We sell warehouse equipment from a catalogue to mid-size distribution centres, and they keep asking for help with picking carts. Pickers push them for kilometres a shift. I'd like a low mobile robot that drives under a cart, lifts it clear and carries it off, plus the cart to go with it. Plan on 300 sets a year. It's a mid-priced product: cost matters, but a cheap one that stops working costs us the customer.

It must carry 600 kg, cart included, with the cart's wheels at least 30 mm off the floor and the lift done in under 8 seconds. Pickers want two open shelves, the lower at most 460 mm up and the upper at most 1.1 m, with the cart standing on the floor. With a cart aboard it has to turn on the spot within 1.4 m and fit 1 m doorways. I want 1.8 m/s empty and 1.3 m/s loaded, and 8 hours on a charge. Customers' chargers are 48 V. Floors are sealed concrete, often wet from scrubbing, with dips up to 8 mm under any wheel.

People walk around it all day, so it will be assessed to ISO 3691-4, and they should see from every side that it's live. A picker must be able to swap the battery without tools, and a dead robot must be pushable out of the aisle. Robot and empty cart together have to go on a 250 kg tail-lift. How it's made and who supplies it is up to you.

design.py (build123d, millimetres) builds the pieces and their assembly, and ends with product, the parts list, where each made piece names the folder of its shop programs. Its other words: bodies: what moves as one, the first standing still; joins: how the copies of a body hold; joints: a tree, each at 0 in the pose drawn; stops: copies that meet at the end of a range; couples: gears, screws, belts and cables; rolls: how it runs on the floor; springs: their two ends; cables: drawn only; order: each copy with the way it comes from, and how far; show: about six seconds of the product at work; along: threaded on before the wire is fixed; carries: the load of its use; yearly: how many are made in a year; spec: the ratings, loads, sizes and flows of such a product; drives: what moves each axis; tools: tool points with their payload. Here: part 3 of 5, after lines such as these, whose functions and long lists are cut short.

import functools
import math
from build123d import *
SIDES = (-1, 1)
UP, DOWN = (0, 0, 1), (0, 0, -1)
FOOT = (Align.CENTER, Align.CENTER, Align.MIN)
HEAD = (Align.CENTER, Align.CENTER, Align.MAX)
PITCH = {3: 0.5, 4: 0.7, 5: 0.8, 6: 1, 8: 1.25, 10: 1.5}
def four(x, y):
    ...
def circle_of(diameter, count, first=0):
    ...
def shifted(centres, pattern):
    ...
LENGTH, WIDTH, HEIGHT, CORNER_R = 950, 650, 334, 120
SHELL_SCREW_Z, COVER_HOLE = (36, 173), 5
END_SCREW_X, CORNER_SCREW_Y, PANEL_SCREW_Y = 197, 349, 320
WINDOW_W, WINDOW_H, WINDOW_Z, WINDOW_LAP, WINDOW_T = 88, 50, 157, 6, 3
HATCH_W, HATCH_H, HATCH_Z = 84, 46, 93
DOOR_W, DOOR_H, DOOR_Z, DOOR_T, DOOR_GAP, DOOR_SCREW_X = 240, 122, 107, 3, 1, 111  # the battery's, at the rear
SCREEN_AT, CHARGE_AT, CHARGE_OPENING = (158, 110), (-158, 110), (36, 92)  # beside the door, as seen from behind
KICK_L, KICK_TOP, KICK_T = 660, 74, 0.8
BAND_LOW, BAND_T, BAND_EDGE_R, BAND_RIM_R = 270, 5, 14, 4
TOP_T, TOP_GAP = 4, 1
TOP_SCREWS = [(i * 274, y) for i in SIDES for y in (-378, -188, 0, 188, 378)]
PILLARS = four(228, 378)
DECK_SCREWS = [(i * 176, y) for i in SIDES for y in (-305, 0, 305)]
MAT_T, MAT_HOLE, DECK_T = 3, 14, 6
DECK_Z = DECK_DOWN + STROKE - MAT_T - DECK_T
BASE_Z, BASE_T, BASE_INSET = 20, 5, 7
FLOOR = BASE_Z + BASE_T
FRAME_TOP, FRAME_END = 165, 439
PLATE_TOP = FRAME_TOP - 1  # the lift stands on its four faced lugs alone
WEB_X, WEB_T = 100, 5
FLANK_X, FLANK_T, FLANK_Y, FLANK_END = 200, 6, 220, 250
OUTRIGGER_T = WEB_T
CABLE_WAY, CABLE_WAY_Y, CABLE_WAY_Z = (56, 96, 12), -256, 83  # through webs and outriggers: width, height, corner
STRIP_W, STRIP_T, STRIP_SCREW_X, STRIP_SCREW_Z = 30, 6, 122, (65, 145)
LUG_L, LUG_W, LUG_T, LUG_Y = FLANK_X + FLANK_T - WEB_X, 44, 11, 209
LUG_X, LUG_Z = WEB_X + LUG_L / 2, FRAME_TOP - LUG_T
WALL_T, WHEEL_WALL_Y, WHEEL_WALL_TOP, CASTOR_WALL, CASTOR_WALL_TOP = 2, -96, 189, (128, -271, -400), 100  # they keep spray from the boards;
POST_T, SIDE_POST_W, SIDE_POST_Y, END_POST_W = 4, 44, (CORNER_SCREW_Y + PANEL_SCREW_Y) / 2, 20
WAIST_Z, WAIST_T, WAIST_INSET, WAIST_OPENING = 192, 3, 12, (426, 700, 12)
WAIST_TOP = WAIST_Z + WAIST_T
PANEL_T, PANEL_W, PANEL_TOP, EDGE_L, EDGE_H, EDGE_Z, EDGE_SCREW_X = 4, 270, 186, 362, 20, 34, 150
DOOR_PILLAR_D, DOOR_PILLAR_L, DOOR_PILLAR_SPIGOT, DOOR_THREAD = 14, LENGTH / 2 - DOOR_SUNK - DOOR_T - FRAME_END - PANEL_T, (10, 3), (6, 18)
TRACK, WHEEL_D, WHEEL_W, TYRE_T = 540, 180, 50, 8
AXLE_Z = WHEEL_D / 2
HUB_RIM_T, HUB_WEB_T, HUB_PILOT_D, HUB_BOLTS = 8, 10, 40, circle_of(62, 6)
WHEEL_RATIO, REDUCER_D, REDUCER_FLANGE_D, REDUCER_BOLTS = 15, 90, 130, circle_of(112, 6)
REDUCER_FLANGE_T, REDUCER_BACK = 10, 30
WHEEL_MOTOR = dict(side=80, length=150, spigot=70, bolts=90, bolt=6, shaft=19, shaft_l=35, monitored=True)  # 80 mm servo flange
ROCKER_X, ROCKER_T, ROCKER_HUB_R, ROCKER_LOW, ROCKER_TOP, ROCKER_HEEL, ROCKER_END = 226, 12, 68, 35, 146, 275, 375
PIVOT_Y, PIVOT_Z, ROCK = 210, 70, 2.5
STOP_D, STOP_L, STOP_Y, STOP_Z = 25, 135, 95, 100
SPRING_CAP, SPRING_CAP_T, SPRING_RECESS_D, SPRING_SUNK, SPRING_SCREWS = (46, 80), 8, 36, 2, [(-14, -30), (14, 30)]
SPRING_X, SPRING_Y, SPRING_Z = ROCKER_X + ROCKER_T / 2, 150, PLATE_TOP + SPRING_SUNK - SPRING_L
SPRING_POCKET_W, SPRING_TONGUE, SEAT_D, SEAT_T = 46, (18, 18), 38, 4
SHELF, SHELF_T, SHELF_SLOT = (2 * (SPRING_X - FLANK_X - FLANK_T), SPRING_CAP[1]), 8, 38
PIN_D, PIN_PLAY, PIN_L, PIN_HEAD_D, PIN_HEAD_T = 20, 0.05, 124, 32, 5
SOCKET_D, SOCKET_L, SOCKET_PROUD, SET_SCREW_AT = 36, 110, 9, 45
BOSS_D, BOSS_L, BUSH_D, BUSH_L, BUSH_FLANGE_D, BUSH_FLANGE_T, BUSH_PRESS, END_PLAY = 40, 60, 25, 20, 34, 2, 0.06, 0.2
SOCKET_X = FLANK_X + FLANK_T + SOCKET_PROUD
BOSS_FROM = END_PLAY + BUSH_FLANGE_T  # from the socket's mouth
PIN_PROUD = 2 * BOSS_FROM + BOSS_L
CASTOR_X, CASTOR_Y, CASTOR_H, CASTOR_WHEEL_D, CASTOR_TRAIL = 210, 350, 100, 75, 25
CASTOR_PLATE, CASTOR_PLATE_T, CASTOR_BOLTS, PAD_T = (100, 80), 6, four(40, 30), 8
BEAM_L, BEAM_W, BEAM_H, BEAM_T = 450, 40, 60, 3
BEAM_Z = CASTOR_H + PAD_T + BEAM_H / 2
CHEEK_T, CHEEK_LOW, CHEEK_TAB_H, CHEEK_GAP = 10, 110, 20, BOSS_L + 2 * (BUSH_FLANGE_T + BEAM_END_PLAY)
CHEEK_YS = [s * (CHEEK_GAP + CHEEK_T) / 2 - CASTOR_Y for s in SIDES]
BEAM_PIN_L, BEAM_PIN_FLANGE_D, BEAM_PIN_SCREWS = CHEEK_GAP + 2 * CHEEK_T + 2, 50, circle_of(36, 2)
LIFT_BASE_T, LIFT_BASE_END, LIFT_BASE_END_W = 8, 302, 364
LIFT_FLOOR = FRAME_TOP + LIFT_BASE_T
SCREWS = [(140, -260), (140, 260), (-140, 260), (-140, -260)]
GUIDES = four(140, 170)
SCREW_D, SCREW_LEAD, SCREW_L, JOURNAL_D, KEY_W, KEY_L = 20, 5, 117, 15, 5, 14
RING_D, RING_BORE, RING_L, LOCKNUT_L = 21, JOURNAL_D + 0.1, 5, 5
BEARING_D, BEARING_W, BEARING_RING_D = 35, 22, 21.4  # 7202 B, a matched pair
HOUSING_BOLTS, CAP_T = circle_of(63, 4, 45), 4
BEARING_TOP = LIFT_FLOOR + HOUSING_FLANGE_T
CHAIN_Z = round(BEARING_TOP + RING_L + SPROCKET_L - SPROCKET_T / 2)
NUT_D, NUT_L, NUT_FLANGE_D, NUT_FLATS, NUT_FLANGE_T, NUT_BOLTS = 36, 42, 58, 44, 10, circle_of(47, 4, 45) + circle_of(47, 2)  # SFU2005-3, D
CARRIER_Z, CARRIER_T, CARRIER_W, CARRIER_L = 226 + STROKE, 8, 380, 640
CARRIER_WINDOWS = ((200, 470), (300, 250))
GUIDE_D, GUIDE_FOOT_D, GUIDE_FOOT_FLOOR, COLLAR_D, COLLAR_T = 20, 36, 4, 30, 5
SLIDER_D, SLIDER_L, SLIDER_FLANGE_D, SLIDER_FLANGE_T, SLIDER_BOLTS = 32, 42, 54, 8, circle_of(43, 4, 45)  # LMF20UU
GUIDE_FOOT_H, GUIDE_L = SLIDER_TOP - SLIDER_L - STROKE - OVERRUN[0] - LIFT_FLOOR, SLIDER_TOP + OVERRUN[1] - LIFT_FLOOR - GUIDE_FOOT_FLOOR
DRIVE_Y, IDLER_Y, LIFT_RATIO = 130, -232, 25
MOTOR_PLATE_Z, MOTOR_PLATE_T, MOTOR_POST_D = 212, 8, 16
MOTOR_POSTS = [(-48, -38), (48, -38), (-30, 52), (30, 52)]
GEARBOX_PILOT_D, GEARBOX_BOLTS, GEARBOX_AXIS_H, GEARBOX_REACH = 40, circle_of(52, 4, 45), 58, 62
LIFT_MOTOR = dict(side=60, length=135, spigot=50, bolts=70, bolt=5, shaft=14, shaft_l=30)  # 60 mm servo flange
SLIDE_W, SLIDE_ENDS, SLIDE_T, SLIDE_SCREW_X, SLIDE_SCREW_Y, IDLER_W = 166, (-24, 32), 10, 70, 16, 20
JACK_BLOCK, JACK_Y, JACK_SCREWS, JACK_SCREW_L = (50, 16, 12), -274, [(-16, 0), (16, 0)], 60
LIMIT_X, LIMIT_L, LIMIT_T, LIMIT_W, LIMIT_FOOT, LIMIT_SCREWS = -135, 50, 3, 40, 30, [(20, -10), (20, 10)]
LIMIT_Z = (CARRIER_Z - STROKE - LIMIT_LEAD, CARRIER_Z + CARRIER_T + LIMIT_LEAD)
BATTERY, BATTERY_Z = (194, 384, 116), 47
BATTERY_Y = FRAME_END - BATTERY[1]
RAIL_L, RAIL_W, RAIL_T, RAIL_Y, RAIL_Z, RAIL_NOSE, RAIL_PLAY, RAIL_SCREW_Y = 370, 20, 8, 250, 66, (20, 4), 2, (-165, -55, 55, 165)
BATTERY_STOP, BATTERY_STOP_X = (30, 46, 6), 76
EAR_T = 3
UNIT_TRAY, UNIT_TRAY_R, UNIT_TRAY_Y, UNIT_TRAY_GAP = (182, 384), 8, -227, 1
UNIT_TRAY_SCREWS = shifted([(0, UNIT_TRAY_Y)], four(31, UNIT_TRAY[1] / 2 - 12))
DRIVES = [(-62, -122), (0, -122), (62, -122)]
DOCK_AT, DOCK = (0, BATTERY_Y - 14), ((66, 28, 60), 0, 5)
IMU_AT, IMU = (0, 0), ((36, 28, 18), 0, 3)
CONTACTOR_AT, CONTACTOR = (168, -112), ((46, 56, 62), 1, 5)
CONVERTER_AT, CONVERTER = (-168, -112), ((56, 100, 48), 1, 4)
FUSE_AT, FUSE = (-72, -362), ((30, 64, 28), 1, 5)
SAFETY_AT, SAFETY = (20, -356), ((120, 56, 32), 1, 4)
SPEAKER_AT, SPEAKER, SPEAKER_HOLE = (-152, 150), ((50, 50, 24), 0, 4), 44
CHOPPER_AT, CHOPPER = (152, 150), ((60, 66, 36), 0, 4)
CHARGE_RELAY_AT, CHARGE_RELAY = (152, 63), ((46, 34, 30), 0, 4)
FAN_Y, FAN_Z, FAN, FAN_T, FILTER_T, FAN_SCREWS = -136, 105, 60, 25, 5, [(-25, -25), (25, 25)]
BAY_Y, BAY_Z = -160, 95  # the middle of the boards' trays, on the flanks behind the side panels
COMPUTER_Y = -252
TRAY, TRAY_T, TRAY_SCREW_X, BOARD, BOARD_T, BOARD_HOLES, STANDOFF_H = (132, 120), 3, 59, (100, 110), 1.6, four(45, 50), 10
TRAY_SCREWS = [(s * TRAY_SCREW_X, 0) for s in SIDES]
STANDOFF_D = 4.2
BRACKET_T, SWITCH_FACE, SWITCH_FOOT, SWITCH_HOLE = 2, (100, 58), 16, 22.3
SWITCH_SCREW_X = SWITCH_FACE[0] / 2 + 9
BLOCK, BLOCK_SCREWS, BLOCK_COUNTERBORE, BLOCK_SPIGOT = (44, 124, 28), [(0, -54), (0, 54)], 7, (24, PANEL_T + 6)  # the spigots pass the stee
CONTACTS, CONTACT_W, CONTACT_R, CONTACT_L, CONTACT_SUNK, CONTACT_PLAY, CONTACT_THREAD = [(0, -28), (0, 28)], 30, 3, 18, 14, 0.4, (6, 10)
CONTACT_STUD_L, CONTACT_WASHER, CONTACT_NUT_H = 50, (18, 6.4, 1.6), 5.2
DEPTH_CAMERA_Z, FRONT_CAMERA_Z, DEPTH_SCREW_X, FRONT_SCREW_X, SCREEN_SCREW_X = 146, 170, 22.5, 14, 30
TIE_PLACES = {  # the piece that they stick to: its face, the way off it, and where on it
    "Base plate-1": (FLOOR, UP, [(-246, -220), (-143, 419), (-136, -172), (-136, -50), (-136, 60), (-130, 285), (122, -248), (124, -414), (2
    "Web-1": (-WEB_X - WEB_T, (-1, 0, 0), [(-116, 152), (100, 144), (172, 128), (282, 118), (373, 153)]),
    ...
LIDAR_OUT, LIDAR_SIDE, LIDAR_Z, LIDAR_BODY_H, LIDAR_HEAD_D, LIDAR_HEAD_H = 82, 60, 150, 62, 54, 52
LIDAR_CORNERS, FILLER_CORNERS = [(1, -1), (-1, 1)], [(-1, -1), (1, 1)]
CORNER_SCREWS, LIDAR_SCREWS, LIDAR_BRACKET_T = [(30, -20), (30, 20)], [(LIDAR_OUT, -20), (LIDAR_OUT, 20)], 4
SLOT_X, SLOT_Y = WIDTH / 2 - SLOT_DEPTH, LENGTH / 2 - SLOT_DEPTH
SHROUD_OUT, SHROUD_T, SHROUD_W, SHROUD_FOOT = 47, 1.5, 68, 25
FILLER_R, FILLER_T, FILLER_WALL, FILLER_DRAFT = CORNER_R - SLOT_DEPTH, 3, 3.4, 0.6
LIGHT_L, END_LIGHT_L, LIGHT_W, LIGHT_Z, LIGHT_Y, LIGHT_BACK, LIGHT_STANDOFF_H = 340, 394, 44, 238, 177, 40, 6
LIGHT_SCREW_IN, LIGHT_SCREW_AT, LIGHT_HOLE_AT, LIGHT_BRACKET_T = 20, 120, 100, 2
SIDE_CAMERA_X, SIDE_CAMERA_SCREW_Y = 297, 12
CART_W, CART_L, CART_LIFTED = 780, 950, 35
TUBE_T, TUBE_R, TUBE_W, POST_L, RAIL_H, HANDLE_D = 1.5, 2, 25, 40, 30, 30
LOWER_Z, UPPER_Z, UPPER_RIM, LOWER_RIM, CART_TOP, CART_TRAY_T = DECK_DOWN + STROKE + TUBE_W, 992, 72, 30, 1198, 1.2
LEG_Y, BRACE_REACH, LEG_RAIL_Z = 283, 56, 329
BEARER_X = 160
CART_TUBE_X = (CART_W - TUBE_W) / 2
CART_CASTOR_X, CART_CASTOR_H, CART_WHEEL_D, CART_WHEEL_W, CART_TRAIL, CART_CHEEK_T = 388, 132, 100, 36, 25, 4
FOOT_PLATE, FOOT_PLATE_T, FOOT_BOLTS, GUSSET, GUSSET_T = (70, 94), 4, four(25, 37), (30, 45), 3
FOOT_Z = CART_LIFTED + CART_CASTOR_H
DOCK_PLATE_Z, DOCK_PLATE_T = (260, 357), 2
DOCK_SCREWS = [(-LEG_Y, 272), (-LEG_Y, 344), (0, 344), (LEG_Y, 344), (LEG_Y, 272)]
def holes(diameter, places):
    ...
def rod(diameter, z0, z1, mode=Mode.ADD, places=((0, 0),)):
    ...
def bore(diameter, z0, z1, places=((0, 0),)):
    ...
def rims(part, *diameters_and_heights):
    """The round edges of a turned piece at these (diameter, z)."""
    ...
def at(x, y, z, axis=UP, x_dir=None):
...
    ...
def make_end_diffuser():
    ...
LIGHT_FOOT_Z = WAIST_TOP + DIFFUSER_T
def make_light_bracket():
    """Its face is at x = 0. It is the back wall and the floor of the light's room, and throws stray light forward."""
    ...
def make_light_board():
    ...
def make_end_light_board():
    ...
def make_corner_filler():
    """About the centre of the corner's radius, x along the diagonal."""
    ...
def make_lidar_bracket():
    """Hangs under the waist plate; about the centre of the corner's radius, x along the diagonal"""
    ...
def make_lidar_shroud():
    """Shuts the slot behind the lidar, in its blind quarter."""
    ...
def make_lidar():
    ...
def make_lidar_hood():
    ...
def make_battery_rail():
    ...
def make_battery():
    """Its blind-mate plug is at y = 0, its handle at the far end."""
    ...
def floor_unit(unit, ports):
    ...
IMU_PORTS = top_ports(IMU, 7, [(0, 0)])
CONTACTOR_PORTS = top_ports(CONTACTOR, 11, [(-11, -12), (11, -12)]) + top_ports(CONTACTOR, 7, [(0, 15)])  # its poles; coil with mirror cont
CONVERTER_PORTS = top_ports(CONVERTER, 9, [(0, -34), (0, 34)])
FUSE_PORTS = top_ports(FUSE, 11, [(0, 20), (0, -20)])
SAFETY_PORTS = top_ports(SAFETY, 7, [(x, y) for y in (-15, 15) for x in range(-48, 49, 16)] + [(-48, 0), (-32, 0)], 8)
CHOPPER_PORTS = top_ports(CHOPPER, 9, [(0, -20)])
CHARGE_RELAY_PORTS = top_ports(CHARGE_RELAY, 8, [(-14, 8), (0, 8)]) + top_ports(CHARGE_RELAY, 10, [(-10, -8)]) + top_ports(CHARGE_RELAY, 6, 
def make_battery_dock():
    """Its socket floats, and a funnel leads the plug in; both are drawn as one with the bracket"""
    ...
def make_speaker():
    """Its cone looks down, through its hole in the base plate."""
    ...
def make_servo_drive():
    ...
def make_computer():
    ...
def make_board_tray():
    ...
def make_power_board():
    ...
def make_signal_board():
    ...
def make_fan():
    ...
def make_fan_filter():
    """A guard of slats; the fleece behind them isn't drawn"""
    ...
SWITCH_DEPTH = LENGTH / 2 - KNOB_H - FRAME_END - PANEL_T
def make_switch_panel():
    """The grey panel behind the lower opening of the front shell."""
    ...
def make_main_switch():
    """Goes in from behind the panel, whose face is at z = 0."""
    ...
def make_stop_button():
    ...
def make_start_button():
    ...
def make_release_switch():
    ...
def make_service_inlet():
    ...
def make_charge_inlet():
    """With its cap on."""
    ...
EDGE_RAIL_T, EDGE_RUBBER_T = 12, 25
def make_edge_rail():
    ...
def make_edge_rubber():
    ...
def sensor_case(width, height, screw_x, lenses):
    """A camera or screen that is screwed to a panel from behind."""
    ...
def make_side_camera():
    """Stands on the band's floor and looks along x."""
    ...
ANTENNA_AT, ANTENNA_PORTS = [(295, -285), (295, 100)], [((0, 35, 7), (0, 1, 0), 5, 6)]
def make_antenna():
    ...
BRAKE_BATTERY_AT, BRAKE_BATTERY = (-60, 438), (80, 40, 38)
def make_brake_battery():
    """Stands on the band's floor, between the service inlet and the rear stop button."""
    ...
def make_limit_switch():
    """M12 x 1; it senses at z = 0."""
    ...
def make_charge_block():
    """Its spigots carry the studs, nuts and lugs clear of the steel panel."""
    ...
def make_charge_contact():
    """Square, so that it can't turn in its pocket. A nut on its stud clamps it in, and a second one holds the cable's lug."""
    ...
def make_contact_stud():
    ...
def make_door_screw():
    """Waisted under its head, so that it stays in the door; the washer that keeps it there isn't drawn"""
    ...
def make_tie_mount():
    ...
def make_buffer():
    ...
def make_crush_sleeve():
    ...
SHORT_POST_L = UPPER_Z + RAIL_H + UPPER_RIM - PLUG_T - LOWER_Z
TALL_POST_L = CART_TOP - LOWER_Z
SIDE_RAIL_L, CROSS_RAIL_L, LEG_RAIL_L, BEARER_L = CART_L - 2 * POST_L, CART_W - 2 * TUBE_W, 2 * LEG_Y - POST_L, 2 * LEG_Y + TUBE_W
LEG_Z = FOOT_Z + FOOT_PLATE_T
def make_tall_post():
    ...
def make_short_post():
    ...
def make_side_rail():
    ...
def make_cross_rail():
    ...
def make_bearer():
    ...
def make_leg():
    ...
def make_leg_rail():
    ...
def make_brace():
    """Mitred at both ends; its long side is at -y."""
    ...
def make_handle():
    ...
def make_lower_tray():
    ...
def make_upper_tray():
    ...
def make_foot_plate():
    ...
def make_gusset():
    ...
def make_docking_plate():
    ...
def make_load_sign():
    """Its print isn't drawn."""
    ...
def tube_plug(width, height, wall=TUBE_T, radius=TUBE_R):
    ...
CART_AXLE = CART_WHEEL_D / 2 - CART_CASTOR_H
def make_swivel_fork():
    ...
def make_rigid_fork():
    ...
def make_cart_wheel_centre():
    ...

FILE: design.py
def make_cart_tread():
    with BuildPart() as part:
        Cylinder(CART_WHEEL_D / 2, CART_WHEEL_W)
        fillet(part.edges().filter_by(GeomType.CIRCLE), 7)
        bore(CART_WHEEL_D - 24, -CART_WHEEL_W, CART_WHEEL_W)
    return part.part


# ======== Fasteners
# Screws in tapped metal go in with medium thread locker; those that pass plastics, which it would craze, have a nylon patch
FASTENERS = {
    "Post screw": "ISO7380 M4x8", "Waist screw": "ISO7380 M4x8", "Panel screw": "ISO7380 M6x10", "Edge screw": "ISO7380 M4x10",
    "Pin set screw": "ISO4026 M8x10", "Castor screw": "ISO4762 M8x14", "Reducer screw": "ISO4762 M8x20",
    "Wheel motor screw": "ISO4762 M6x20", "Wheel screw": "ISO4762 M8x18", "Lift bolt": "ISO4762 M10x20", "Housing screw": "ISO4762 M6x16",
    "Guide foot screw": "ISO4762 M8x30", "Collar screw": "ISO7380 M8x20", "Nut screw": "ISO4762 M6x25", "Bush screw": "ISO4762 M5x16",
    "Pillar screw": "ISO7380 M6x20", "Deck screw": "ISO10642 M6x16", "Tensioner screw": "ISO4762 M8x18", "Idler screw": "ISO4762 M10x35",
    "Motor post screw": "ISO4762 M8x55", "Gearbox screw": "ISO7380 M5x16", "Lift motor screw": "ISO4762 M5x16", "Sprocket screw": "ISO7380 M5x10",
    "Limit screw": "ISO4762 M5x10", "Rail screw": "ISO10642 M4x12", "Unit screw M3": "ISO4762 M3x8", "Unit screw M4": "ISO4762 M4x8",
    "Unit screw M5": "ISO4762 M5x8", "Tray screw": "ISO7380 M5x8", "Board screw": "ISO7045 M3x6", "Fan screw": "ISO4762 M4x35",
    "Sensor screw": "ISO4762 M3x10", "Switch panel screw": "ISO7380 M4x6", "Block screw": "ISO4762 M4x25",
    "Buffer screw": "ISO7380 M6x12", "Lidar screw": "ISO7380 M4x10", "Corner screw": "ISO7380 M3x6", "Shroud screw": "ISO7380 M4x10", "Light screw": "ISO7380 M3x8",
    "Top pillar screw": "ISO7380 M6x16", "Top screw": "ISO10642 M4x12", "Band screw": "ISO7380 M4x12", "Camera screw": "ISO7380 M3x10",
    "Shell screw": "ISO7380 M4x8", "Cart castor screw": "ISO7380 M8x20", "Docking plate screw": "ISO7380 M5x35",
    "Spring screw": "ISO4762 M6x25", "Beam pin screw": "ISO7380 M6x12", "Electronics tray screw": "ISO10642 M5x12", "Jack block screw": "ISO4762 M5x20", "Jack screw": f"ISO4017 M6x{JACK_SCREW_L}",
}


@functools.cache
def screw(name):
    """Its origin is the middle of the face that bears on the work, or of the top of a countersunk or set screw; the shank points to -z."""
    standard, size = FASTENERS[name].split(" M")
    d, length = (int(n) for n in size.split("x"))
    head_d, head_h = {"ISO4762": ({3: 5.5, 4: 7, 5: 8.5, 6: 10, 8: 13, 10: 16}[d], d), "ISO7380": (1.9 * d if d < 6 else 1.75 * d, 0.55 * d), "ISO7045": (5.6, 2.4)}.get(standard, (0, 0))
    with BuildPart() as part:
        rod(d, -length, 0)
        chamfer(rims(part, (d, -length)), 0.12 * d if d < 6 else 0.1 * d)
        if standard == "ISO10642":
            Cone(d / 2, 1.12 * d, 0.62 * d, align=HEAD)
        elif standard == "ISO4762":
            rod(head_d, 0, head_h)
            chamfer(rims(part, (head_d, head_h)), 0.08 * d)
        elif head_h:
            with BuildSketch(Plane.XZ):
                with BuildLine():
                    Polyline((0.4 * d, head_h), (0, head_h), (0, 0), (head_d / 2, 0), (head_d / 2, 0.15 * head_h))
                    RadiusArc((head_d / 2, 0.15 * head_h), (0.4 * d, head_h), -d)
                make_face()
            revolve(axis=Axis.Z)
        with BuildSketch(Plane.XY.offset(head_h)):
            RegularPolygon((0.4 if standard == "ISO4762" else 0.28) * d, 6, major_radius=False)
        extrude(amount=-0.4 * d, mode=Mode.SUBTRACT)
    return part.part


def make_jack_screw():
    """ISO 4017, threaded up to its head."""
    with BuildPart() as part:
        with BuildSketch():
            RegularPolygon(10 / 2, 6, major_radius=False)
        extrude(amount=4)
        rod(6, -JACK_SCREW_L, 0)
        chamfer(rims(part, (6, -JACK_SCREW_L)), 0.6)
    return part.part


def nut(thread, flats, height):
    with BuildPart() as part:
        with BuildSketch():
            RegularPolygon(flats / 2, 6, major_radius=False)
            holes(thread, [(0, 0)])
        extrude(amount=height)
    return part.part


def lock_nut(thread):
    """ISO 7040: a hexagon under the collar of its nylon ring."""
    flats, hexagon, height = {5: (8, 4.7, 6.2), 6: (10, 5.2, 7), 8: (13, 6.8, 9.2)}[thread]
    with BuildPart() as part:
        add(nut(thread, flats, hexagon))
        with Locations((0, 0, hexagon)):
            Cone(0.47 * flats, 0.4 * flats, height - hexagon, align=FOOT)
        bore(thread, 0, height)
    return part.part


def lay(piece, places, pattern=((0, 0),), z=0, way=UP):
    """Copies at the points of a pattern at height z, in each of these places."""
    return [place * at(x, y, z, way) * piece for place in places for x, y in pattern]


# ======== Places
HERE = [Location()]
ENDS = [Rot(0, 0, 0), Rot(0, 0, 180)]  # front, rear
SOCKETS = [at(s * SOCKET_X, PIVOT_Y, PIVOT_Z, (s, 0, 0), (0, -s, 0)) for s in SIDES]  # their set screws look down
SPRINGS = [spun(x, y, 0, 180 * (x < 0)) for x, y in SPRINGS_AT]
BEAM_PIVOT = at(0, -CASTOR_Y, BEAM_Z, (0, -1, 0))
BOSSES = [*[place * Pos(0, 0, BOSS_FROM) for place in SOCKETS], BEAM_PIVOT * Pos(0, 0, -BOSS_L / 2)]
BEAM_PIN = [BEAM_PIVOT * Pos(0, 0, CHEEK_GAP / 2 + CHEEK_T)]
OUTRIGGERS = [at(x, y, 0, (0, -1, 0)) for x, y in OUTRIGGERS_AT]
CABLE_WAYS = [*[at(s * WEB_X, CABLE_WAY_Y, CABLE_WAY_Z, (s, 0, 0)) for s in SIDES], *[place * Pos(0, CABLE_WAY_Z, -OUTRIGGER_T / 2) for place in OUTRIGGERS]]
RAILS = [at(s * WEB_X, RAIL_Y, RAIL_Z, (-s, 0, 0)) for s in SIDES]
REDUCERS = [at(s * ROCKER_X, 0, AXLE_Z, (s, 0, 0)) for s in SIDES]
WHEELS = [at(s * (TRACK - WHEEL_W) / 2, 0, AXLE_Z, (s, 0, 0)) for s in SIDES]
WHEEL_MOTORS = [place * Pos(0, 0, -REDUCER_BACK) for place in REDUCERS]
CASTORS = [Pos(x, y, CASTOR_H) for x, y in four(CASTOR_X, CASTOR_Y)]
SPINDLES = [meshed(centre, BEARING_TOP) for centre in SCREWS]
DRIVE_SHAFT = [meshed((0, DRIVE_Y), BEARING_TOP)]
GEARBOX = [Pos(0, DRIVE_Y, GEARBOX_Z)]
LIFT_MOTOR_AT = [GEARBOX[0] * GEARBOX_INPUT]
PANELS = [end * at(0, -FRAME_END, 0, (0, -1, 0)) for end in ENDS]
CHARGER, SCREEN, DOOR = [PANELS[1] * Pos(*CHARGE_AT, PANEL_T)], [PANELS[1] * spun(*SCREEN_AT, PANEL_T, 90)], [PANELS[1] * Pos(0, 0, PANEL_T + DOOR_PILLAR_L)]
TRAYS = [at(s * (FLANK_X + FLANK_T), BAY_Y, BAY_Z, (s, 0, 0), UP) for s in (1, -1)]  # power on the left, signals on the right
COMPUTER_AT = [Pos(0, COMPUTER_Y, FLOOR)]
FANS = [at(-WEB_X - WEB_T, FAN_Y, FAN_Z, (-1, 0, 0), UP), at(WEB_X + WEB_T, FAN_Y, FAN_Z, (1, 0, 0))]
LIMITS = [at(LIMIT_X, 0, z, (-1, 0, 0)) for z in LIMIT_Z]
LIMIT_PROUD = CARRIER_WINDOWS[1][0] / 2 + LIMIT_X - 2
LIDARS = [in_corner(corner, 0) for corner in LIDAR_CORNERS]
FILLERS = [in_corner(corner, 0) for corner in FILLER_CORNERS]
LIGHT_BACKS = [place * at(-LIGHT_BACK - LIGHT_BRACKET_T, 0, LIGHT_Z, (1, 0, 0)) for place in LIGHTS]
SIDE_LIGHT_BACKS, END_LIGHT_BACKS = [LIGHT_BACKS[k] for k in (0, 1, 3, 4)], LIGHT_BACKS[2::3]
LIGHT_HOLES = [(s * LIGHT_HOLE_AT, 0) for s in SIDES]
FLANKS = [at(s * WIDTH / 2, 0, 0, (s, 0, 0)) for s in SIDES]
SIDE_CAMERAS = [spun(s * SIDE_CAMERA_X, 0, BAND_LOW + BAND_T, 90 - 90 * s) for s in SIDES]
CART_POSTS = four(CART_TUBE_X, (CART_L - POST_L) / 2)
CART_LEGS = four(CART_TUBE_X, LEG_Y)
CART_CASTORS = [Pos(x, y, FOOT_Z) for x, y in four(CART_CASTOR_X, LEG_Y)]
CART_AXLES = [place * at(0, trail, CART_AXLE, (1, 0, 0)) for place, trail in zip(CART_CASTORS, (-CART_TRAIL, -CART_TRAIL, 0, 0))]
CROSS_RAILS = [(y, LOWER_Z) for y in (-(CART_L - TUBE_W) / 2, -LEG_Y, 0, LEG_Y, (CART_L - TUBE_W) / 2)] + [(y, UPPER_Z) for y in (-(CART_L - TUBE_W) / 2, 0, (CART_L - TUBE_W) / 2)]
BRACE_FOOT = BRACE_REACH - RAIL_H / math.sqrt(2)
BRACES = [Pos(x, y, 0) * Rot(0, 0, turn) * Pos(0, POST_L / 2, LOWER_Z - BRACE_FOOT) * Rot(-45, 0, 0) * Rot(0, 0, 180) for x, y in CART_LEGS for turn in (0, 180)]
DOCK_PLATES = [at(s * (CART_W / 2 - TUBE_W), 0, 0, (-s, 0, 0)) for s in SIDES]

if __name__ == "__main__":
    collar, key, sprocket, spindle_ring, thin_nut = make_stop_collar(), make_key(), make_sprocket(), make_spindle_ring(), nut(12, 17, 4)

    assembly = Compound(children=[
        Pos(0, 0, BASE_Z) * make_base_plate(),  # Base plate-1
        *lay(make_web(), [at(x, 0, 0, (1, 0, 0)) for x in (-WEB_X - WEB_T, WEB_X)]),  # Web
        *lay(make_flank(), [at(x, 0, 0, (1, 0, 0)) for x in (-FLANK_X - FLANK_T, FLANK_X)]),  # Flank
        *lay(make_outrigger(), OUTRIGGERS),  # Outrigger
        *lay(make_wheel_wall(), [at(0, WHEEL_WALL_Y - WALL_T / 2, 0, (0, -s, 0)) for s in SIDES]),  # Wheel wall
        *lay(make_castor_wall(), [at(0, 0, (FLOOR + CASTOR_WALL_TOP) / 2, (0, 0, s), (s, 0, 0)) for s in SIDES]),  # Castor wall
        *lay(make_tray_lug(), [spun(x, y, FLOOR, 180 * (y < UNIT_TRAY_Y)) for x, y in UNIT_TRAY_SCREWS]),  # Tray lug
        *lay(make_beam_cheek(), [at(0, y + CHEEK_T / 2, BEAM_Z, (0, -1, 0)) for y in CHEEK_YS]),  # Beam cheek
        Pos(0, -CASTOR_Y, BEAM_Z) * make_castor_beam(),  # Castor beam-1
        *lay(make_beam_pin(), BEAM_PIN),  # Beam pin
        *lay(screw("Beam pin screw"), BEAM_PIN, BEAM_PIN_SCREWS, PIN_HEAD_T),  # Beam pin screw
        *lay(tube_plug(BEAM_W, BEAM_H, BEAM_T, 2 * BEAM_T), [at(s * BEAM_L / 2, -CASTOR_Y, BEAM_Z, (s, 0, 0)) for s in SIDES]),  # Beam plug
        *lay(make_spring_shelf(), SPRINGS, z=PLATE_TOP - SHELF_T),  # Spring shelf
        *lay(make_end_strip(), [at(x, y, 0, (0, -x, 0)) for x, y in four(WEB_X + WEB_T + STRIP_W / 2, FRAME_END - STRIP_T / 2)]),  # End strip
        *lay(make_lift_lug(), [spun(x, y, LUG_Z, 180 * (y < 0)) for x, y in four(LUG_X, LUG_Y)]),  # Lift lug
        *lay(make_pin_socket(), SOCKETS),  # Pin socket
        *lay(make_stop_bar(), [at(s * (WEB_X + WEB_T), STOP_Y, STOP_Z, (s, 0, 0)) for s in SIDES]),  # Stop bar
        *lay(make_battery_stop(), [at(s * BATTERY_STOP_X, BATTERY_Y, FLOOR, (0, -1, 0)) for s in SIDES]),  # Battery stop
        *lay(edge_trim(*CABLE_WAY, WEB_T), CABLE_WAYS),  # Wall trim
        *lay(make_side_post(), [spun(x, y, FLOOR, 0 if x > 0 else 180) for x, y in four(POST_X, SIDE_POST_Y)]),  # Side post
        *lay(make_end_post(), [spun(x, y, FLOOR, 90 if y > 0 else -90) for x, y in four(END_SCREW_X, POST_Y)]),  # End post
        *lay(screw("Post screw"), HERE, SIDE_POST_FEET + END_POST_FEET, FLOOR + POST_T),  # Post screw

        *lay(make_rocker(), [at(x, 0, 0, (1, 0, 0)) for x in (-ROCKER_X - ROCKER_T, ROCKER_X)]),  # Rocker
        *lay(make_spring_seat(), SPRINGS, z=SPRING_Z - SEAT_T),  # Spring seat
        *lay(make_rocker_spring(), SPRINGS, z=SPRING_Z),  # Rocker spring
        *lay(make_spring_cap(), SPRINGS, z=PLATE_TOP),  # Spring cap
        *lay(screw("Spring screw"), SPRINGS, SPRING_SCREWS, PLATE_TOP - SHELF_T, DOWN),  # Spring screw
        *lay(make_castor_pad(), CASTORS),  # Castor pad
        *lay(make_rocker_boss(), BOSSES),  # Rocker boss
        *lay(make_pivot_bush(), [place * end for place in BOSSES for end in (at(0, 0, 0, DOWN), at(0, 0, BOSS_L))]),  # Pivot bush
        *lay(make_pivot_pin(), SOCKETS, z=PIN_PROUD),  # Pivot pin
        *lay(screw("Pin set screw"), [place * at(0, PIN_GROOVE_D / 2 + 10, -SET_SCREW_AT, (0, 1, 0)) for place in SOCKETS]),  # Pin set screw
        *lay(castor_plate(CASTOR_PLATE, CASTOR_BOLTS, CASTOR_PLATE_T), CASTORS),  # Castor plate
        *lay(make_castor_fork(), CASTORS),  # Castor fork
        *lay(make_castor_wheels(), [place * at(0, CASTOR_TRAIL, CASTOR_WHEEL_D / 2 - CASTOR_H, (1, 0, 0)) for place in CASTORS]),  # Castor wheels
        *lay(screw("Castor screw"), CASTORS, CASTOR_BOLTS, -CASTOR_PLATE_T, DOWN),  # Castor screw
        *lay(make_wheel_reducer(), REDUCERS),  # Wheel reducer
        *lay(make_wheel_reducer_input(), REDUCERS),  # Wheel reducer input
        *lay(make_wheel_reducer_output(), REDUCERS),  # Wheel reducer output
        *lay(screw("Reducer screw"), REDUCERS, REDUCER_BOLTS, ROCKER_T),  # Reducer screw
        *lay(servo_case(**WHEEL_MOTOR), WHEEL_MOTORS),  # Wheel motor
        *lay(servo_rotor(**WHEEL_MOTOR), WHEEL_MOTORS),  # Wheel motor rotor
        *lay(screw("Wheel motor screw"), WHEEL_MOTORS, circle_of(WHEEL_MOTOR["bolts"], 4, 45), -8, DOWN),  # Wheel motor screw
        *lay(make_wheel_hub(), WHEELS),  # Wheel hub
        *lay(make_tyre(), WHEELS),  # Tyre
        *lay(screw("Wheel screw"), WHEELS, HUB_BOLTS, WHEEL_W),  # Wheel screw

        Pos(0, 0, FRAME_TOP) * make_lift_base(),  # Lift base-1
        Pos(0, LIFT_WINDOW_Y, FRAME_TOP) * edge_trim(*LIFT_WINDOW, LIFT_BASE_T),  # Lift base trim-1
        *lay(make_dowel(), HERE, DOWELS, FRAME_TOP - LIFT_BASE_T),  # Dowel
        *lay(screw("Lift bolt"), HERE, LIFT_BOLTS, LIFT_FLOOR),  # Lift bolt
        *lay(make_bearing_housing(), HERE, SCREWS, LIFT_FLOOR),  # Bearing housing
        *lay(ring(BEARING_D, BEARING_RING_D + 0.1, BEARING_W), HERE, SCREWS, BEARING_TOP - BEARING_W),  # Bearing outer rings
        *lay(ring(BEARING_RING_D, JOURNAL_D, BEARING_W), HERE, SCREWS, BEARING_TOP - BEARING_W),  # Bearing inner rings
        *lay(make_bearing_cap(), HERE, SCREWS, BEARING_TOP),  # Bearing cap
        *lay(screw("Housing screw"), HERE, shifted(SCREWS, HOUSING_BOLTS), BEARING_TOP + CAP_T),  # Housing screw
        *lay(make_ball_screw(), SPINDLES),  # Ball screw
        *[place * Pos(0, 0, z) * spindle_ring for place in SPINDLES for z in (SHOULDER_AT - RING_L, 0, -BEARING_W - RING_L)],  # Spindle ring
        *lay(make_locknut(), SPINDLES, z=-BEARING_W - RING_L),  # Locknut
        *lay(key, SPINDLES + DRIVE_SHAFT),  # Key
        *lay(sprocket, SPINDLES + DRIVE_SHAFT, z=RING_L),  # Sprocket
        Pos(0, 0, CHAIN_Z) * make_chain(),  # Chain-1
        Pos(0, IDLER_Y, LIFT_FLOOR) * make_tensioner_slide(),  # Tensioner slide-1
        *lay(screw("Tensioner screw"), HERE, SLIDE_SCREWS, LIFT_FLOOR + SLIDE_T),  # Tensioner screw
        Pos(0, JACK_Y, LIFT_FLOOR) * make_jack_block(),  # Jack block-1
        *lay(screw("Jack block screw"), [Pos(0, JACK_Y, LIFT_FLOOR)], JACK_SCREWS, JACK_BLOCK[2]),  # Jack block screw
        at(0, IDLER_Y + SLIDE_ENDS[0] - JACK_SCREW_L, LIFT_FLOOR + JACK_BLOCK[2] / 2, (0, -1, 0)) * make_jack_screw(),  # Jack screw-1
        Pos(0, IDLER_Y, LIFT_FLOOR + SLIDE_T) * make_idler_spacer(),  # Idler spacer-1
        Pos(0, IDLER_Y, CHAIN_Z) * make_idler_bearing(),  # Idler bearing-1
        meshed((0, IDLER_Y), CHAIN_Z) * make_idler_sprocket(),  # Idler sprocket-1
        Pos(0, IDLER_Y, CHAIN_Z + IDLER_W / 2) * screw("Idler screw"),  # Idler screw-1
        *lay(make_motor_post(), [Pos(0, DRIVE_Y, LIFT_FLOOR)], MOTOR_POSTS),  # Motor post
        Pos(0, DRIVE_Y, MOTOR_PLATE_Z) * make_motor_plate(),  # Motor plate-1
        *lay(screw("Motor post screw"), GEARBOX, MOTOR_POSTS),  # Motor post screw
        *lay(make_lift_reducer(), GEARBOX),  # Lift reducer
        *lay(make_lift_reducer_input(), LIFT_MOTOR_AT),  # Lift reducer input
        *lay(make_lift_reducer_output(), DRIVE_SHAFT),  # Lift reducer output
        *lay(screw("Gearbox screw"), GEARBOX, GEARBOX_BOLTS, -MOTOR_PLATE_T, DOWN),  # Gearbox screw
        *lay(ring(20, 5.3, 1.5), DRIVE_SHAFT, z=RING_L - 1.5),  # Sprocket washer
        *lay(screw("Sprocket screw"), DRIVE_SHAFT, z=RING_L - 1.5, way=DOWN),  # Sprocket screw
        *lay(servo_case(**LIFT_MOTOR), LIFT_MOTOR_AT),  # Lift motor
        *lay(servo_rotor(**LIFT_MOTOR), LIFT_MOTOR_AT),  # Lift motor rotor
        *lay(screw("Lift motor screw"), LIFT_MOTOR_AT, circle_of(LIFT_MOTOR["bolts"], 4, 45), -8, DOWN),  # Lift motor screw
        *lay(make_guide_foot(), HERE, GUIDES, LIFT_FLOOR),  # Guide foot
        *lay(make_guide_shaft(), HERE, GUIDES, LIFT_FLOOR + GUIDE_FOOT_FLOOR),  # Guide shaft
        *lay(collar, HERE, GUIDES, FRAME_TOP - COLLAR_T),  # Stop collar
        *lay(collar, HERE, GUIDES, LIFT_FLOOR + GUIDE_FOOT_FLOOR + GUIDE_L),  # Stop collar
        *lay(screw("Guide foot screw"), HERE, GUIDES, FRAME_TOP - COLLAR_T, DOWN),  # Guide foot screw
        *lay(screw("Collar screw"), HERE, GUIDES, LIFT_FLOOR + GUIDE_FOOT_FLOOR + GUIDE_L + COLLAR_T),  # Collar screw
        Pos(LIMIT_X, 0, LIFT_FLOOR) * make_limit_bracket(),  # Limit bracket-1
        *lay(screw("Limit screw"), [Pos(LIMIT_X, 0, LIFT_FLOOR)], LIMIT_SCREWS, LIMIT_T),  # Limit screw
        *lay(make_limit_switch(), LIMITS, z=LIMIT_PROUD),  # Limit switch
        *lay(thin_nut, [place * Pos(0, 0, z) for place in LIMITS for z in (0, -LIMIT_T - 4)]),  # Limit nut
        *lay(make_ball_nut(), HERE, SCREWS, CARRIER_Z),  # Ball nut
        Pos(0, 0, CARRIER_Z) * make_carrier(),  # Carrier-1
        *lay(screw("Nut screw"), HERE, shifted(SCREWS, NUT_BOLTS), CARRIER_Z + CARRIER_T),  # Nut screw
        *lay(lock_nut(6), HERE, shifted(SCREWS, NUT_BOLTS), CARRIER_Z - NUT_FLANGE_T, DOWN),  # Flange nut
        *lay(make_linear_bush(), HERE, GUIDES, CARRIER_Z + CARRIER_T),  # Linear bush
        *lay(screw("Bush screw"), HERE, shifted(GUIDES, SLIDER_BOLTS), CARRIER_Z + CARRIER_T + SLIDER_FLANGE_T),  # Bush screw
        *lay(make_deck_pillar(), HERE, DECK_SCREWS, CARRIER_Z + CARRIER_T),  # Deck pillar
        *lay(screw("Pillar screw"), HERE, DECK_SCREWS, CARRIER_Z, DOWN),  # Pillar screw
        Pos(0, 0, DECK_Z) * make_deck(),  # Deck-1
        *lay(make_deck_skirt(), ENDS, z=DECK_Z),  # Deck skirt
        *lay(make_thrust_tube(), HERE, SCREWS, CARRIER_Z + CARRIER_T),  # Thrust tube
        Pos(0, 0, DECK_Z + DECK_T) * make_deck_mat(),  # Deck mat-1
        *lay(screw("Deck screw"), HERE, DECK_SCREWS, DECK_Z + DECK_T),  # Deck screw

        *lay(make_battery_rail(), RAILS),  # Battery rail
        *lay(screw("Rail screw"), RAILS, RAIL_SCREWS, RAIL_T),  # Rail screw
        Pos(0, BATTERY_Y, BATTERY_Z) * make_battery(),  # Battery-1
        Pos(*DOCK_AT, FLOOR) * make_battery_dock(),  # Battery dock-1
        Pos(0, 0, BASE_Z) * make_electronics_tray(),  # Electronics tray-1
        *lay(screw("Electronics tray screw"), HERE, UNIT_TRAY_SCREWS, BASE_Z, DOWN),  # Electronics tray screw
        *lay(make_servo_drive(), HERE, DRIVES, FLOOR),  # Servo drive
        Pos(*IMU_AT, FLOOR) * floor_unit(IMU, IMU_PORTS),  # Inertial sensor-1
        Pos(*CONTACTOR_AT, FLOOR) * floor_unit(CONTACTOR, CONTACTOR_PORTS),  # Contactor-1
        Pos(*CONVERTER_AT, FLOOR) * floor_unit(CONVERTER, CONVERTER_PORTS),  # Converter-1
        Pos(*FUSE_AT, FLOOR) * floor_unit(FUSE, FUSE_PORTS),  # Main fuse-1
        Pos(*SAFETY_AT, FLOOR) * floor_unit(SAFETY, SAFETY_PORTS),  # Safety controller-1
        Pos(*SPEAKER_AT, FLOOR) * make_speaker(),  # Speaker-1
        Pos(*CHOPPER_AT, FLOOR) * floor_unit(CHOPPER, CHOPPER_PORTS),  # Brake chopper-1
        Pos(*CHARGE_RELAY_AT, FLOOR) * floor_unit(CHARGE_RELAY, CHARGE_RELAY_PORTS),  # Charge relay-1
        *lay(screw("Unit screw M3"), HERE, unit_screws(3, FLOOR_UNITS), FLOOR + EAR_T),  # Unit screw M3
        *lay(screw("Unit screw M4"), HERE, unit_screws(4, FLOOR_UNITS + TRAY_UNITS), FLOOR + EAR_T),  # Unit screw M4
        *lay(screw("Unit screw M5"), HERE, unit_screws(5, FLOOR_UNITS + TRAY_UNITS), FLOOR + EAR_T),  # Unit screw M5
        *lay(make_board_tray(), TRAYS),  # Board tray
        *lay(ring(STANDOFF_D, 3, STANDOFF_H), TRAYS, BOARD_HOLES),  # Board standoff
        *lay(make_power_board(), TRAYS[:1], z=STANDOFF_H),  # Power board
        *lay(make_signal_board(), TRAYS[1:], z=STANDOFF_H),  # Signal board
        *lay(screw("Board screw"), TRAYS, BOARD_HOLES, STANDOFF_H + BOARD_T),  # Board screw
        *lay(make_computer(), COMPUTER_AT),  # Computer
        *lay(screw("Tray screw"), TRAYS + COMPUTER_AT, TRAY_SCREWS, TRAY_T),  # Tray screw
        *lay(make_tie_mount(), [at(*((*p, face) if way[2] else (face, *p)), way) for face, way, places in TIE_PLACES.values() for p in places]),  # Tie mount
        *lay(make_fan(), FANS),  # Fan
        *lay(make_fan_filter(), FANS, z=FAN_T),  # Fan filter
        *lay(screw("Fan screw"), FANS, FAN_SCREWS, FAN_T + FILTER_T),  # Fan screw

        PANELS[0] * make_front_panel(),  # Front panel-1
        PANELS[1] * make_rear_panel(),  # Rear panel-1
        *lay(screw("Panel screw"), PANELS, [(s * STRIP_SCREW_X, z) for s in SIDES for z in STRIP_SCREW_Z], PANEL_T),  # Panel screw
        *lay(make_edge_rail(), PANELS, [(0, EDGE_Z)], PANEL_T),  # Edge rail
        *lay(make_edge_rubber(), PANELS, [(0, EDGE_Z)], PANEL_T + EDGE_RAIL_T),  # Edge rubber
        *lay(screw("Edge screw"), PANELS, [(s * EDGE_SCREW_X, EDGE_Z) for s in SIDES], 0, DOWN),  # Edge screw
        *lay(make_switch_panel(), PANELS[:1], [(0, HATCH_Z)], PANEL_T),  # Switch panel
        *lay(screw("Switch panel screw"), PANELS[:1], [(s * SWITCH_SCREW_X, HATCH_Z) for s in SIDES], PANEL_T + BRACKET_T),  # Switch panel screw
        *lay(make_main_switch(), PANELS[:1], [(0, HATCH_Z)], PANEL_T + SWITCH_DEPTH),  # Main switch
        *lay(ring(28, 22, 4), PANELS[:1], [(0, HATCH_Z)], PANEL_T + SWITCH_DEPTH),  # Panel nut
        *lay(sensor_case(86, 22, DEPTH_SCREW_X, (-26, 0, 26)), PANELS[:1], [(0, DEPTH_CAMERA_Z)], PANEL_T),  # Depth camera
        *lay(sensor_case(40, 20, FRONT_SCREW_X, (0,)), PANELS[:1], [(0, FRONT_CAMERA_Z)], PANEL_T),  # Front camera
        *lay(sensor_case(WINDOW_W, WINDOW_H, SCREEN_SCREW_X, ()), SCREEN),  # Setup screen
        *lay(screw("Sensor screw"), PANELS[:1], CAMERA_SCREWS, 0, DOWN),  # Sensor screw
        *lay(screw("Sensor screw"), PANELS[1:], SCREEN_SCREWS, 0, DOWN),  # Sensor screw
        *lay(make_charge_block(), CHARGER),  # Charge block
        *lay(screw("Block screw"), CHARGER, BLOCK_SCREWS, BLOCK[2] - BLOCK_COUNTERBORE),  # Block screw
        *lay(make_charge_contact(), CHARGER, CONTACTS, BLOCK[2] - CONTACT_SUNK),  # Charge contact
        *lay(make_contact_stud(), CHARGER, CONTACTS, BLOCK[2] - CONTACT_SUNK + CONTACT_THREAD[1] - 1),  # Contact stud
        *lay(ring(*CONTACT_WASHER), CHARGER, CONTACTS, -BLOCK_SPIGOT[1], DOWN),  # Contact washer
        *lay(nut(6, 10, CONTACT_NUT_H), [CHARGER[0] * Pos(0, 0, -k * CONTACT_NUT_H) for k in (0, 1)], CONTACTS, -BLOCK_SPIGOT[1] - CONTACT_WASHER[2], DOWN),  # Contact nut
        *lay(make_door_pillar(), PANELS[1:], DOOR_SCREWS, PANEL_T),  # Door pillar
        *lay(make_battery_door(), DOOR),  # Battery door
        *lay(make_door_screw(), DOOR, DOOR_SCREWS, DOOR_T),  # Door screw
        *lay(make_buffer(), DOOR, BUFFERS, 0, DOWN),  # Battery buffer
        *lay(screw("Buffer screw"), DOOR, BUFFERS, DOOR_T),  # Buffer screw

        Pos(0, 0, WAIST_Z) * make_waist_plate(),  # Waist plate-1
        Pos(0, 0, WAIST_Z) * edge_trim(*WAIST_OPENING, WAIST_T),  # Waist trim-1
        *lay(screw("Waist screw"), HERE, POST_TOPS, WAIST_TOP),  # Waist screw
        *lay(make_lidar_bracket(), LIDARS),  # Lidar bracket
        *lay(make_lidar(), LIDARS, [(LIDAR_OUT, 0)], LIDAR_Z),  # Lidar
        *lay(make_lidar_hood(), LIDARS, [(LIDAR_OUT, 0)], LIDAR_Z + LIDAR_BODY_H),  # Lidar hood
        *lay(screw("Lidar screw"), LIDARS, LIDAR_SCREWS, LIDAR_Z - LIDAR_BRACKET_T, DOWN),  # Lidar screw
        *lay(make_corner_filler(), FILLERS, z=WAIST_TOP),  # Corner filler
        *lay(make_lidar_shroud(), LIDARS, z=WAIST_TOP),  # Lidar shroud
        *lay(screw("Shroud screw"), LIDARS, CORNER_SCREWS, WAIST_TOP + SHROUD_T),  # Shroud screw
        *lay(screw("Corner screw"), FILLERS, CORNER_SCREWS, WAIST_TOP + FILLER_T),  # Corner screw
        *lay(make_top_pillar(), HERE, PILLARS, WAIST_TOP),  # Top pillar
        *[at(x, y, WAIST_Z - LIDAR_BRACKET_T * (x * y < 0), DOWN) * screw("Top pillar screw") for x, y in PILLARS],  # Top pillar screw
        *lay(make_side_diffuser(), [spun(s * SLOT_X, 0, WAIST_TOP, 90 - 90 * s) for s in SIDES]),  # Side diffuser
        *lay(make_end_diffuser(), [spun(0, s * SLOT_Y, WAIST_TOP, 90 * s) for s in SIDES]),  # End diffuser
        *lay(make_light_bracket(), LIGHTS, [(-LIGHT_BACK, 0)], LIGHT_FOOT_Z),  # Light bracket

        *lay(ring(STANDOFF_D, 3, LIGHT_STANDOFF_H), LIGHT_BACKS, LIGHT_HOLES),  # Light standoff
        *lay(make_light_board(), SIDE_LIGHT_BACKS, z=LIGHT_STANDOFF_H),  # Light board
        *lay(make_end_light_board(), END_LIGHT_BACKS, z=LIGHT_STANDOFF_H),  # End light board
        *lay(screw("Board screw"), LIGHT_BACKS, LIGHT_HOLES, LIGHT_STANDOFF_H + BOARD_T),  # Board screw
        *lay(screw("Light screw"), HERE, LIGHT_SCREWS, LIGHT_FOOT_Z + LIGHT_BRACKET_T),  # Light screw

        Location() * make_band(),  # Band-1
        Pos(0, 0, HEIGHT - TOP_T) * make_top_plate(),  # Top plate-1
        *lay(make_band_spacer(), HERE, TOP_SCREWS, BAND_LOW + BAND_T),  # Band spacer
        *lay(screw("Band screw"), HERE, TOP_SCREWS, BAND_LOW, DOWN),  # Band screw
        *lay(screw("Top screw"), HERE, TOP_SCREWS + PILLARS, HEIGHT),  # Top screw
        *lay(make_stop_button(), BUTTONS[:2]),  # Stop button
        BUTTONS[2] * make_start_button(),  # Start button-1
        BUTTONS[3] * make_release_switch(),  # Release switch-1
        BUTTONS[4] * make_service_inlet(),  # Service inlet-1
        BUTTONS[5] * make_charge_inlet(),  # Charge inlet-1
        *lay(ring(28, 22, 4), BUTTONS, z=-BAND_T - 4),  # Panel nut
        *lay(make_side_camera(), SIDE_CAMERAS),  # Side camera
        *lay(screw("Camera screw"), HERE, SIDE_CAMERA_SCREWS, BAND_LOW, DOWN),  # Camera screw
        *lay(make_antenna(), HERE, ANTENNA_AT, BAND_LOW + BAND_T),  # Antenna
        Pos(*BRAKE_BATTERY_AT, BAND_LOW + BAND_T) * make_brake_battery(),  # Brake battery-1
        ENDS[0] * make_end_shell(),  # End shell-1
        ENDS[1] * make_rear_shell(),  # Rear shell-1
        *lay(make_window(), [panel * spun(*place, POST_Y - WINDOW_T - FRAME_END, turn) for panel, place, turn in zip(PANELS, ((0, WINDOW_Z), SCREEN_AT), (0, 90))]),  # Window
        *lay(make_side_panel(), [spun(s * WIDTH / 2, 0, 0, 90 - 90 * s) for s in SIDES]),  # Side panel
        *lay(make_kick_strip(), FLANKS),  # Kick strip
        *lay(screw("Shell screw"), [end * at(0, -LENGTH / 2, 0, (0, -1, 0)) for end in ENDS], [(s * END_SCREW_X, z) for s in SIDES for z in SHELL_SCREW_Z]),  # Shell screw
        *lay(screw("Shell screw"), FLANKS, [(s * CORNER_SCREW_Y, z) for s in SIDES for z in SHELL_SCREW_Z], shell_side(3 - CORNER_SCREW_Y) - WIDTH / 2),  # Shell screw
        *lay(screw("Shell screw"), FLANKS, [(s * PANEL_SCREW_Y, SHELL_SCREW_Z[1]) for s in SIDES]),  # Shell screw
        *lay(screw("Shell screw"), FLANKS, [(s * PANEL_SCREW_Y, SHELL_SCREW_Z[0]) for s in SIDES], KICK_T),  # Shell screw

        *lay(make_tall_post(), HERE, CART_POSTS[:2], LOWER_Z),  # Tall post
        *lay(make_short_post(), HERE, CART_POSTS[2:], LOWER_Z),  # Short post
        *lay(tube_plug(TUBE_W, POST_L), [Pos(x, y, LOWER_Z + (TALL_POST_L if y < 0 else SHORT_POST_L)) for x, y in CART_POSTS]),  # Tube plug
        *lay(make_side_rail(), [at(s * CART_TUBE_X, SIDE_RAIL_L / 2, z + RAIL_H / 2, (0, -1, 0)) for z in (LOWER_Z, UPPER_Z) for s in SIDES]),  # Side rail
        *lay(make_cross_rail(), [at(-CROSS_RAIL_L / 2, y, z + RAIL_H / 2, (1, 0, 0)) for y, z in CROSS_RAILS]),  # Cross rail
        *lay(make_bearer(), [at(s * BEARER_X, BEARER_L / 2, LOWER_Z - TUBE_W / 2, (0, -1, 0)) for s in SIDES]),  # Bearer
        *lay(tube_plug(TUBE_W, TUBE_W), [at(x, y, LOWER_Z - TUBE_W / 2, (0, y, 0)) for x, y in four(BEARER_X, BEARER_L / 2)]),  # Bearer plug
        at(-CROSS_RAIL_L / 2, CART_POSTS[0][1], CART_TOP - HANDLE_D / 2, (1, 0, 0)) * make_handle(),  # Handle-1
        Pos(0, 0, LOWER_Z + RAIL_H) * make_lower_tray(),  # Lower tray-1
        Pos(0, 0, UPPER_Z + RAIL_H) * make_upper_tray(),  # Upper tray-1
        *lay(make_load_sign(), [at(s * CART_W / 2, 0, UPPER_Z + RAIL_H + UPPER_RIM / 2, (s, 0, 0)) for s in SIDES]),  # Load sign
        *lay(make_leg(), [spun(x, y, LEG_Z, 180 * (x > 0)) for x, y in CART_LEGS]),  # Leg
        *lay(make_brace(), BRACES),  # Brace
        *lay(make_leg_rail(), [at(s * CART_TUBE_X, -s * LEG_RAIL_L / 2, LEG_RAIL_Z + RAIL_H / 2, (0, s, 0)) for s in SIDES]),  # Leg rail
        *lay(make_foot_plate(), CART_CASTORS),  # Foot plate
        *lay(make_gusset(), [at(math.copysign(CART_W / 2, x), y + s * (POST_L / 2 - TUBE_R - GUSSET_T / 2), LEG_Z, (0, -x, 0)) for x, y in CART_LEGS for s in SIDES]),  # Gusset
        *lay(make_crush_sleeve(), DOCK_PLATES, DOCK_SCREWS, 0, DOWN),  # Crush sleeve
        *lay(make_docking_plate(), DOCK_PLATES),  # Docking plate
        *lay(screw("Docking plate screw"), DOCK_PLATES, DOCK_SCREWS, -TUBE_W, DOWN),  # Docking plate screw
        *lay(lock_nut(5), DOCK_PLATES, DOCK_SCREWS, DOCK_PLATE_T),  # Docking plate nut
        *lay(castor_plate(FOOT_PLATE, FOOT_BOLTS, FOOT_PLATE_T), CART_CASTORS[:2]),  # Swivel plate
        *lay(make_swivel_fork(), [place * Rot(0, 0, 180) for place in CART_CASTORS[:2]]),  # Swivel fork
        *lay(make_rigid_fork(), CART_CASTORS[2:]),  # Rigid fork
        *lay(make_cart_wheel_centre(), CART_AXLES[:2]),  # Swivel wheel
        *lay(make_cart_tread(), CART_AXLES[:2]),  # Swivel tread
        *lay(make_cart_wheel_centre(), CART_AXLES[2:]),  # Rigid wheel
        *lay(make_cart_tread(), CART_AXLES[2:]),  # Rigid tread
        *lay(screw("Cart castor screw"), CART_CASTORS, FOOT_BOLTS, FOOT_PLATE_T),  # Cart castor screw
        *lay(lock_nut(8), CART_CASTORS, FOOT_BOLTS, -FOOT_PLATE_T, DOWN),  # Cart castor nut
    ])


# ======== The product
BLACK, WHITE, ZINC, STEEL, ALU = "black paint", "white paint", "zinc steel", "steel", "aluminium"
S235, S355, DC01, AL5052, AL6061 = "mild steel S235", "structural steel S355", "steel DC01", "aluminium 5052-H32", "aluminium 6061-T6"
TURNING = "free-cutting steel 11SMnPb30"
MADE = [
    (S235, "dark grey paint", ["Base plate", "Web", "Flank", "Outrigger", "Wheel wall", "Castor wall", "End strip", "Lift lug", "Pin socket", "Battery stop", "Spring shelf", "Spring seat", "Tray lug"]),
    (S355, "dark grey paint", ["Stop bar", "Beam cheek", "Castor beam", "Rocker", "Castor pad", "Rocker boss"]),
    (S235, BLACK, ["Waist plate", "Front panel", "Rear panel", "Door pillar", "Lidar bracket", "Deck", "Deck skirt", "Thrust tube"]),
    (S235, ZINC, ["Side post", "End post", "Bearing cap", "Tensioner slide", "Jack block", "Stop collar", "Limit bracket", "Spring cap", "Electronics tray"]),
    (S355, ZINC, ["Lift base", "Carrier"]),
    (TURNING, "blackened steel", ["Bearing housing", "Guide foot", "Deck pillar", "Motor post", "Idler spacer", "Crush sleeve"]),
    ("steel C45", "blackened steel", ["Spindle ring"]),
    ("spring steel", BLACK, ["Rocker spring"]),
    ("alloy steel 42CrMo4", "nickel", ["Pivot pin", "Beam pin"]),
    ("hardened shaft steel", STEEL, ["Guide shaft"]),
    ("phosphor bronze", "bronze", ["Pivot bush"]),
    ("copper", "nickel", ["Charge contact"]),
    (DC01, "grey paint", ["Switch panel"]),
    (DC01, BLACK, ["Lidar shroud"]),
    ("stainless steel 304", "stainless steel", ["Kick strip"]),
    (AL6061, ALU, ["Wheel hub", "Motor plate", "Top pillar", "Band spacer"]),
    (AL5052, ALU, ["Board tray", "Light bracket"]),
    (AL5052, BLACK, ["Top plate"]),
    ("acetal (POM)", "black plastic", ["Battery rail", "Charge block"]),
    ("ABS", "white plastic", ["End shell", "Rear shell", "Side panel", "Band", "Corner filler"]),
    ("PC", "#4a74ff plastic", ["Side diffuser", "End diffuser"]),
    ("acrylic", "#14161c plastic", ["Window"]),
    ("TPU", "#b8432a plastic", ["Tyre"]),  # polyurethane of 93 Shore A, cast and bonded on the primed hub
    ("rubber NBR", "black rubber", ["Deck mat"]),
    ("FR4", "green plastic", ["Power board", "Signal board", "Light board", "End light board"]),
    (S235, WHITE, ["Tall post", "Short post", "Side rail", "Cross rail", "Bearer", "Handle", "Leg", "Brace", "Leg rail", "Foot plate", "Gusset"]),
    (DC01, WHITE, ["Lower tray", "Upper tray", "Docking plate", "Battery door"]),
]


def tapped(d, places, z0, z1, pitch=None, male=False):
    return [{"male": male, "d": d, "pitch": pitch or PITCH[d], "from": [x, y, z0], "to": [x, y, z1]} for x, y in places]


def bought(name, material, finish, grams, threads=()):
    return {"bought": name, "material": material, "finish": finish, "grams": grams, **({"threads": list(threads)} if threads else {})}


CENTRE = [(0, 0)]
WHEEL_SERVO = "servo motor 48 V 750 W 2.4 Nm 3000 rpm (3500 at most), 80 mm flange, with 24 V spring brake and 17 bit encoder with a sin/cos safety track"
LIFT_SERVO = "servo motor 48 V 400 W 1.27 Nm 3000 rpm, 60 mm flange, with 24 V spring brake and 17 bit encoder"
WHEEL_GEAR = "planetary wheel reducer 15:1, 110 Nm peak, with sealed output bearings for 6 kN radial and a clamp hub"
LIFT_GEAR = "right-angle planetary reducer 25:1, size 60, 40 Nm, with clamp hub and a keyed shaft of 15"
BALL_SCREW = f"ball screw SFU2005-3, 20 x 5, with a flanged nut {NUT_L} long over its wipers, end machined"
PAIR = "angular contact ball bearings 7202 B, matched pair, sealed, 15 x 35 x 22"
CASTOR = "twin-wheel swivel castor 75 mm, polyurethane, 300 kg"
SWIVEL = "swivel castor 100 mm with brake and direction lock, springs straight when lifted, polyurethane on aluminium, 250 kg"
RIGID = "rigid castor 100 mm, polyurethane on aluminium, 250 kg"
LIDAR = "safety lidar 270 degrees, 24 V 4 W, 3 m protective field, 16 field sets picked by four two-channel inputs, two safety outputs, Ethernet"
EDGE = "safety contact edge 20 x 25 on an aluminium rail, 362 long, 8k2"
IDLER = "idler sprocket ANSI 35, 19 teeth, with ball bearing"
GEARBOX_INPUT_THREADS = [{**t, **{end: list((GEARBOX_INPUT * Pos(*t[end])).position) for end in ("from", "to")}} for t in tapped(5, circle_of(LIFT_MOTOR["bolts"], 4, 45), 0, 14)]
BOUGHT = {
    "Wheel motor": bought(WHEEL_SERVO, ALU, BLACK, 2400), "Wheel motor rotor": bought(WHEEL_SERVO, STEEL, STEEL, 900),
    "Wheel reducer": bought(WHEEL_GEAR, STEEL, STEEL, 2400, tapped(8, REDUCER_BOLTS, 0, -REDUCER_FLANGE_T) + tapped(6, circle_of(WHEEL_MOTOR["bolts"], 4, 45), -REDUCER_BACK, 16 - REDUCER_BACK)),
    "Wheel reducer input": bought(WHEEL_GEAR, STEEL, STEEL, 180), "Wheel reducer output": bought(WHEEL_GEAR, STEEL, STEEL, 1100, tapped(8, HUB_BOLTS, WHEEL_FACE, WHEEL_FACE - 10)),
    "Lift motor": bought(LIFT_SERVO, ALU, BLACK, 1350), "Lift motor rotor": bought(LIFT_SERVO, STEEL, STEEL, 450),
    "Lift reducer": bought(LIFT_GEAR, STEEL, ALU, 1400, tapped(5, GEARBOX_BOLTS, 0, 14) + GEARBOX_INPUT_THREADS),
    "Lift reducer input": bought(LIFT_GEAR, STEEL, STEEL, 150), "Lift reducer output": bought(LIFT_GEAR, STEEL, STEEL, 400, tapped(5, CENTRE, RING_L + 0.5, RING_L + 12)),
    "Ball screw": bought(BALL_SCREW, STEEL, STEEL, 350, tapped(JOURNAL_D, CENTRE, JOURNAL_END, 2 - BEARING_W - RING_L, 1, True)),
    "Ball nut": bought(BALL_SCREW, STEEL, STEEL, 310),
    "Bearing outer rings": bought(PAIR, STEEL, STEEL, 65), "Bearing inner rings": bought(PAIR, STEEL, STEEL, 30),
    "Locknut": bought("locknut KM2 M15 x 1, self-locking", STEEL, "blackened steel", 10, tapped(JOURNAL_D, CENTRE, 0, -LOCKNUT_L, 1)),
    "Key": bought("parallel key DIN 6885 A 5 x 5 x 14", STEEL, STEEL, 3),
    "Sprocket": bought("sprocket 35B19, hub 47 x 20, finished bore 15 with keyway", STEEL, "blackened steel", 280),
    "Chain": bought("roller chain ANSI 35, 214 links with a connecting link", STEEL, "blackened steel", 680),
    "Idler sprocket": bought(IDLER, STEEL, "blackened steel", 120), "Idler bearing": bought(IDLER, STEEL, STEEL, 12),
    "Sprocket washer": bought("large washer 5.3 x 20 x 1.5", STEEL, ZINC, 3),
    "Contact washer": bought("large washer ISO 7093 6.4 x 18 x 1.6", "brass", "nickel", 3),
    "Contact stud": bought(f"brass stud M6 x {CONTACT_STUD_L}", "brass", "nickel", 10, tapped(6, CENTRE, 0, -CONTACT_STUD_L, male=True)),
    "Door screw": bought("captive knurled screw M6 x 18, slotted, with retaining washer", "stainless steel", STEEL, 9, tapped(6, CENTRE, -18, -8, male=True)),
    "Linear bush": bought("flanged linear ball bush LMF20UU", STEEL, STEEL, 180),
    "Limit switch": bought("inductive safety proximity sensor M12, 24 V, 4 mm, with two safety outputs", "brass", "nickel", 25, tapped(12, CENTRE, 0, 10 - LIMIT_L, 1, True)),
    "Limit nut": bought("thin nut M12 x 1, of the sensor", "brass", "nickel", 4, tapped(12, CENTRE, 0, 4, 1)),
    "Castor plate": bought(CASTOR, STEEL, ZINC, 500), "Castor fork": bought(CASTOR, STEEL, ZINC, 380), "Castor wheels": bought(CASTOR, "PA6", "#b8432a plastic", 420),  # one piece with their treads
    "Battery": bought("LiFePO4 battery pack 48 V 30 Ah, 60 A, 150 A for 10 s, in a grooved steel case, with BMS protection, thermistor and shunt", STEEL, BLACK, 15000),
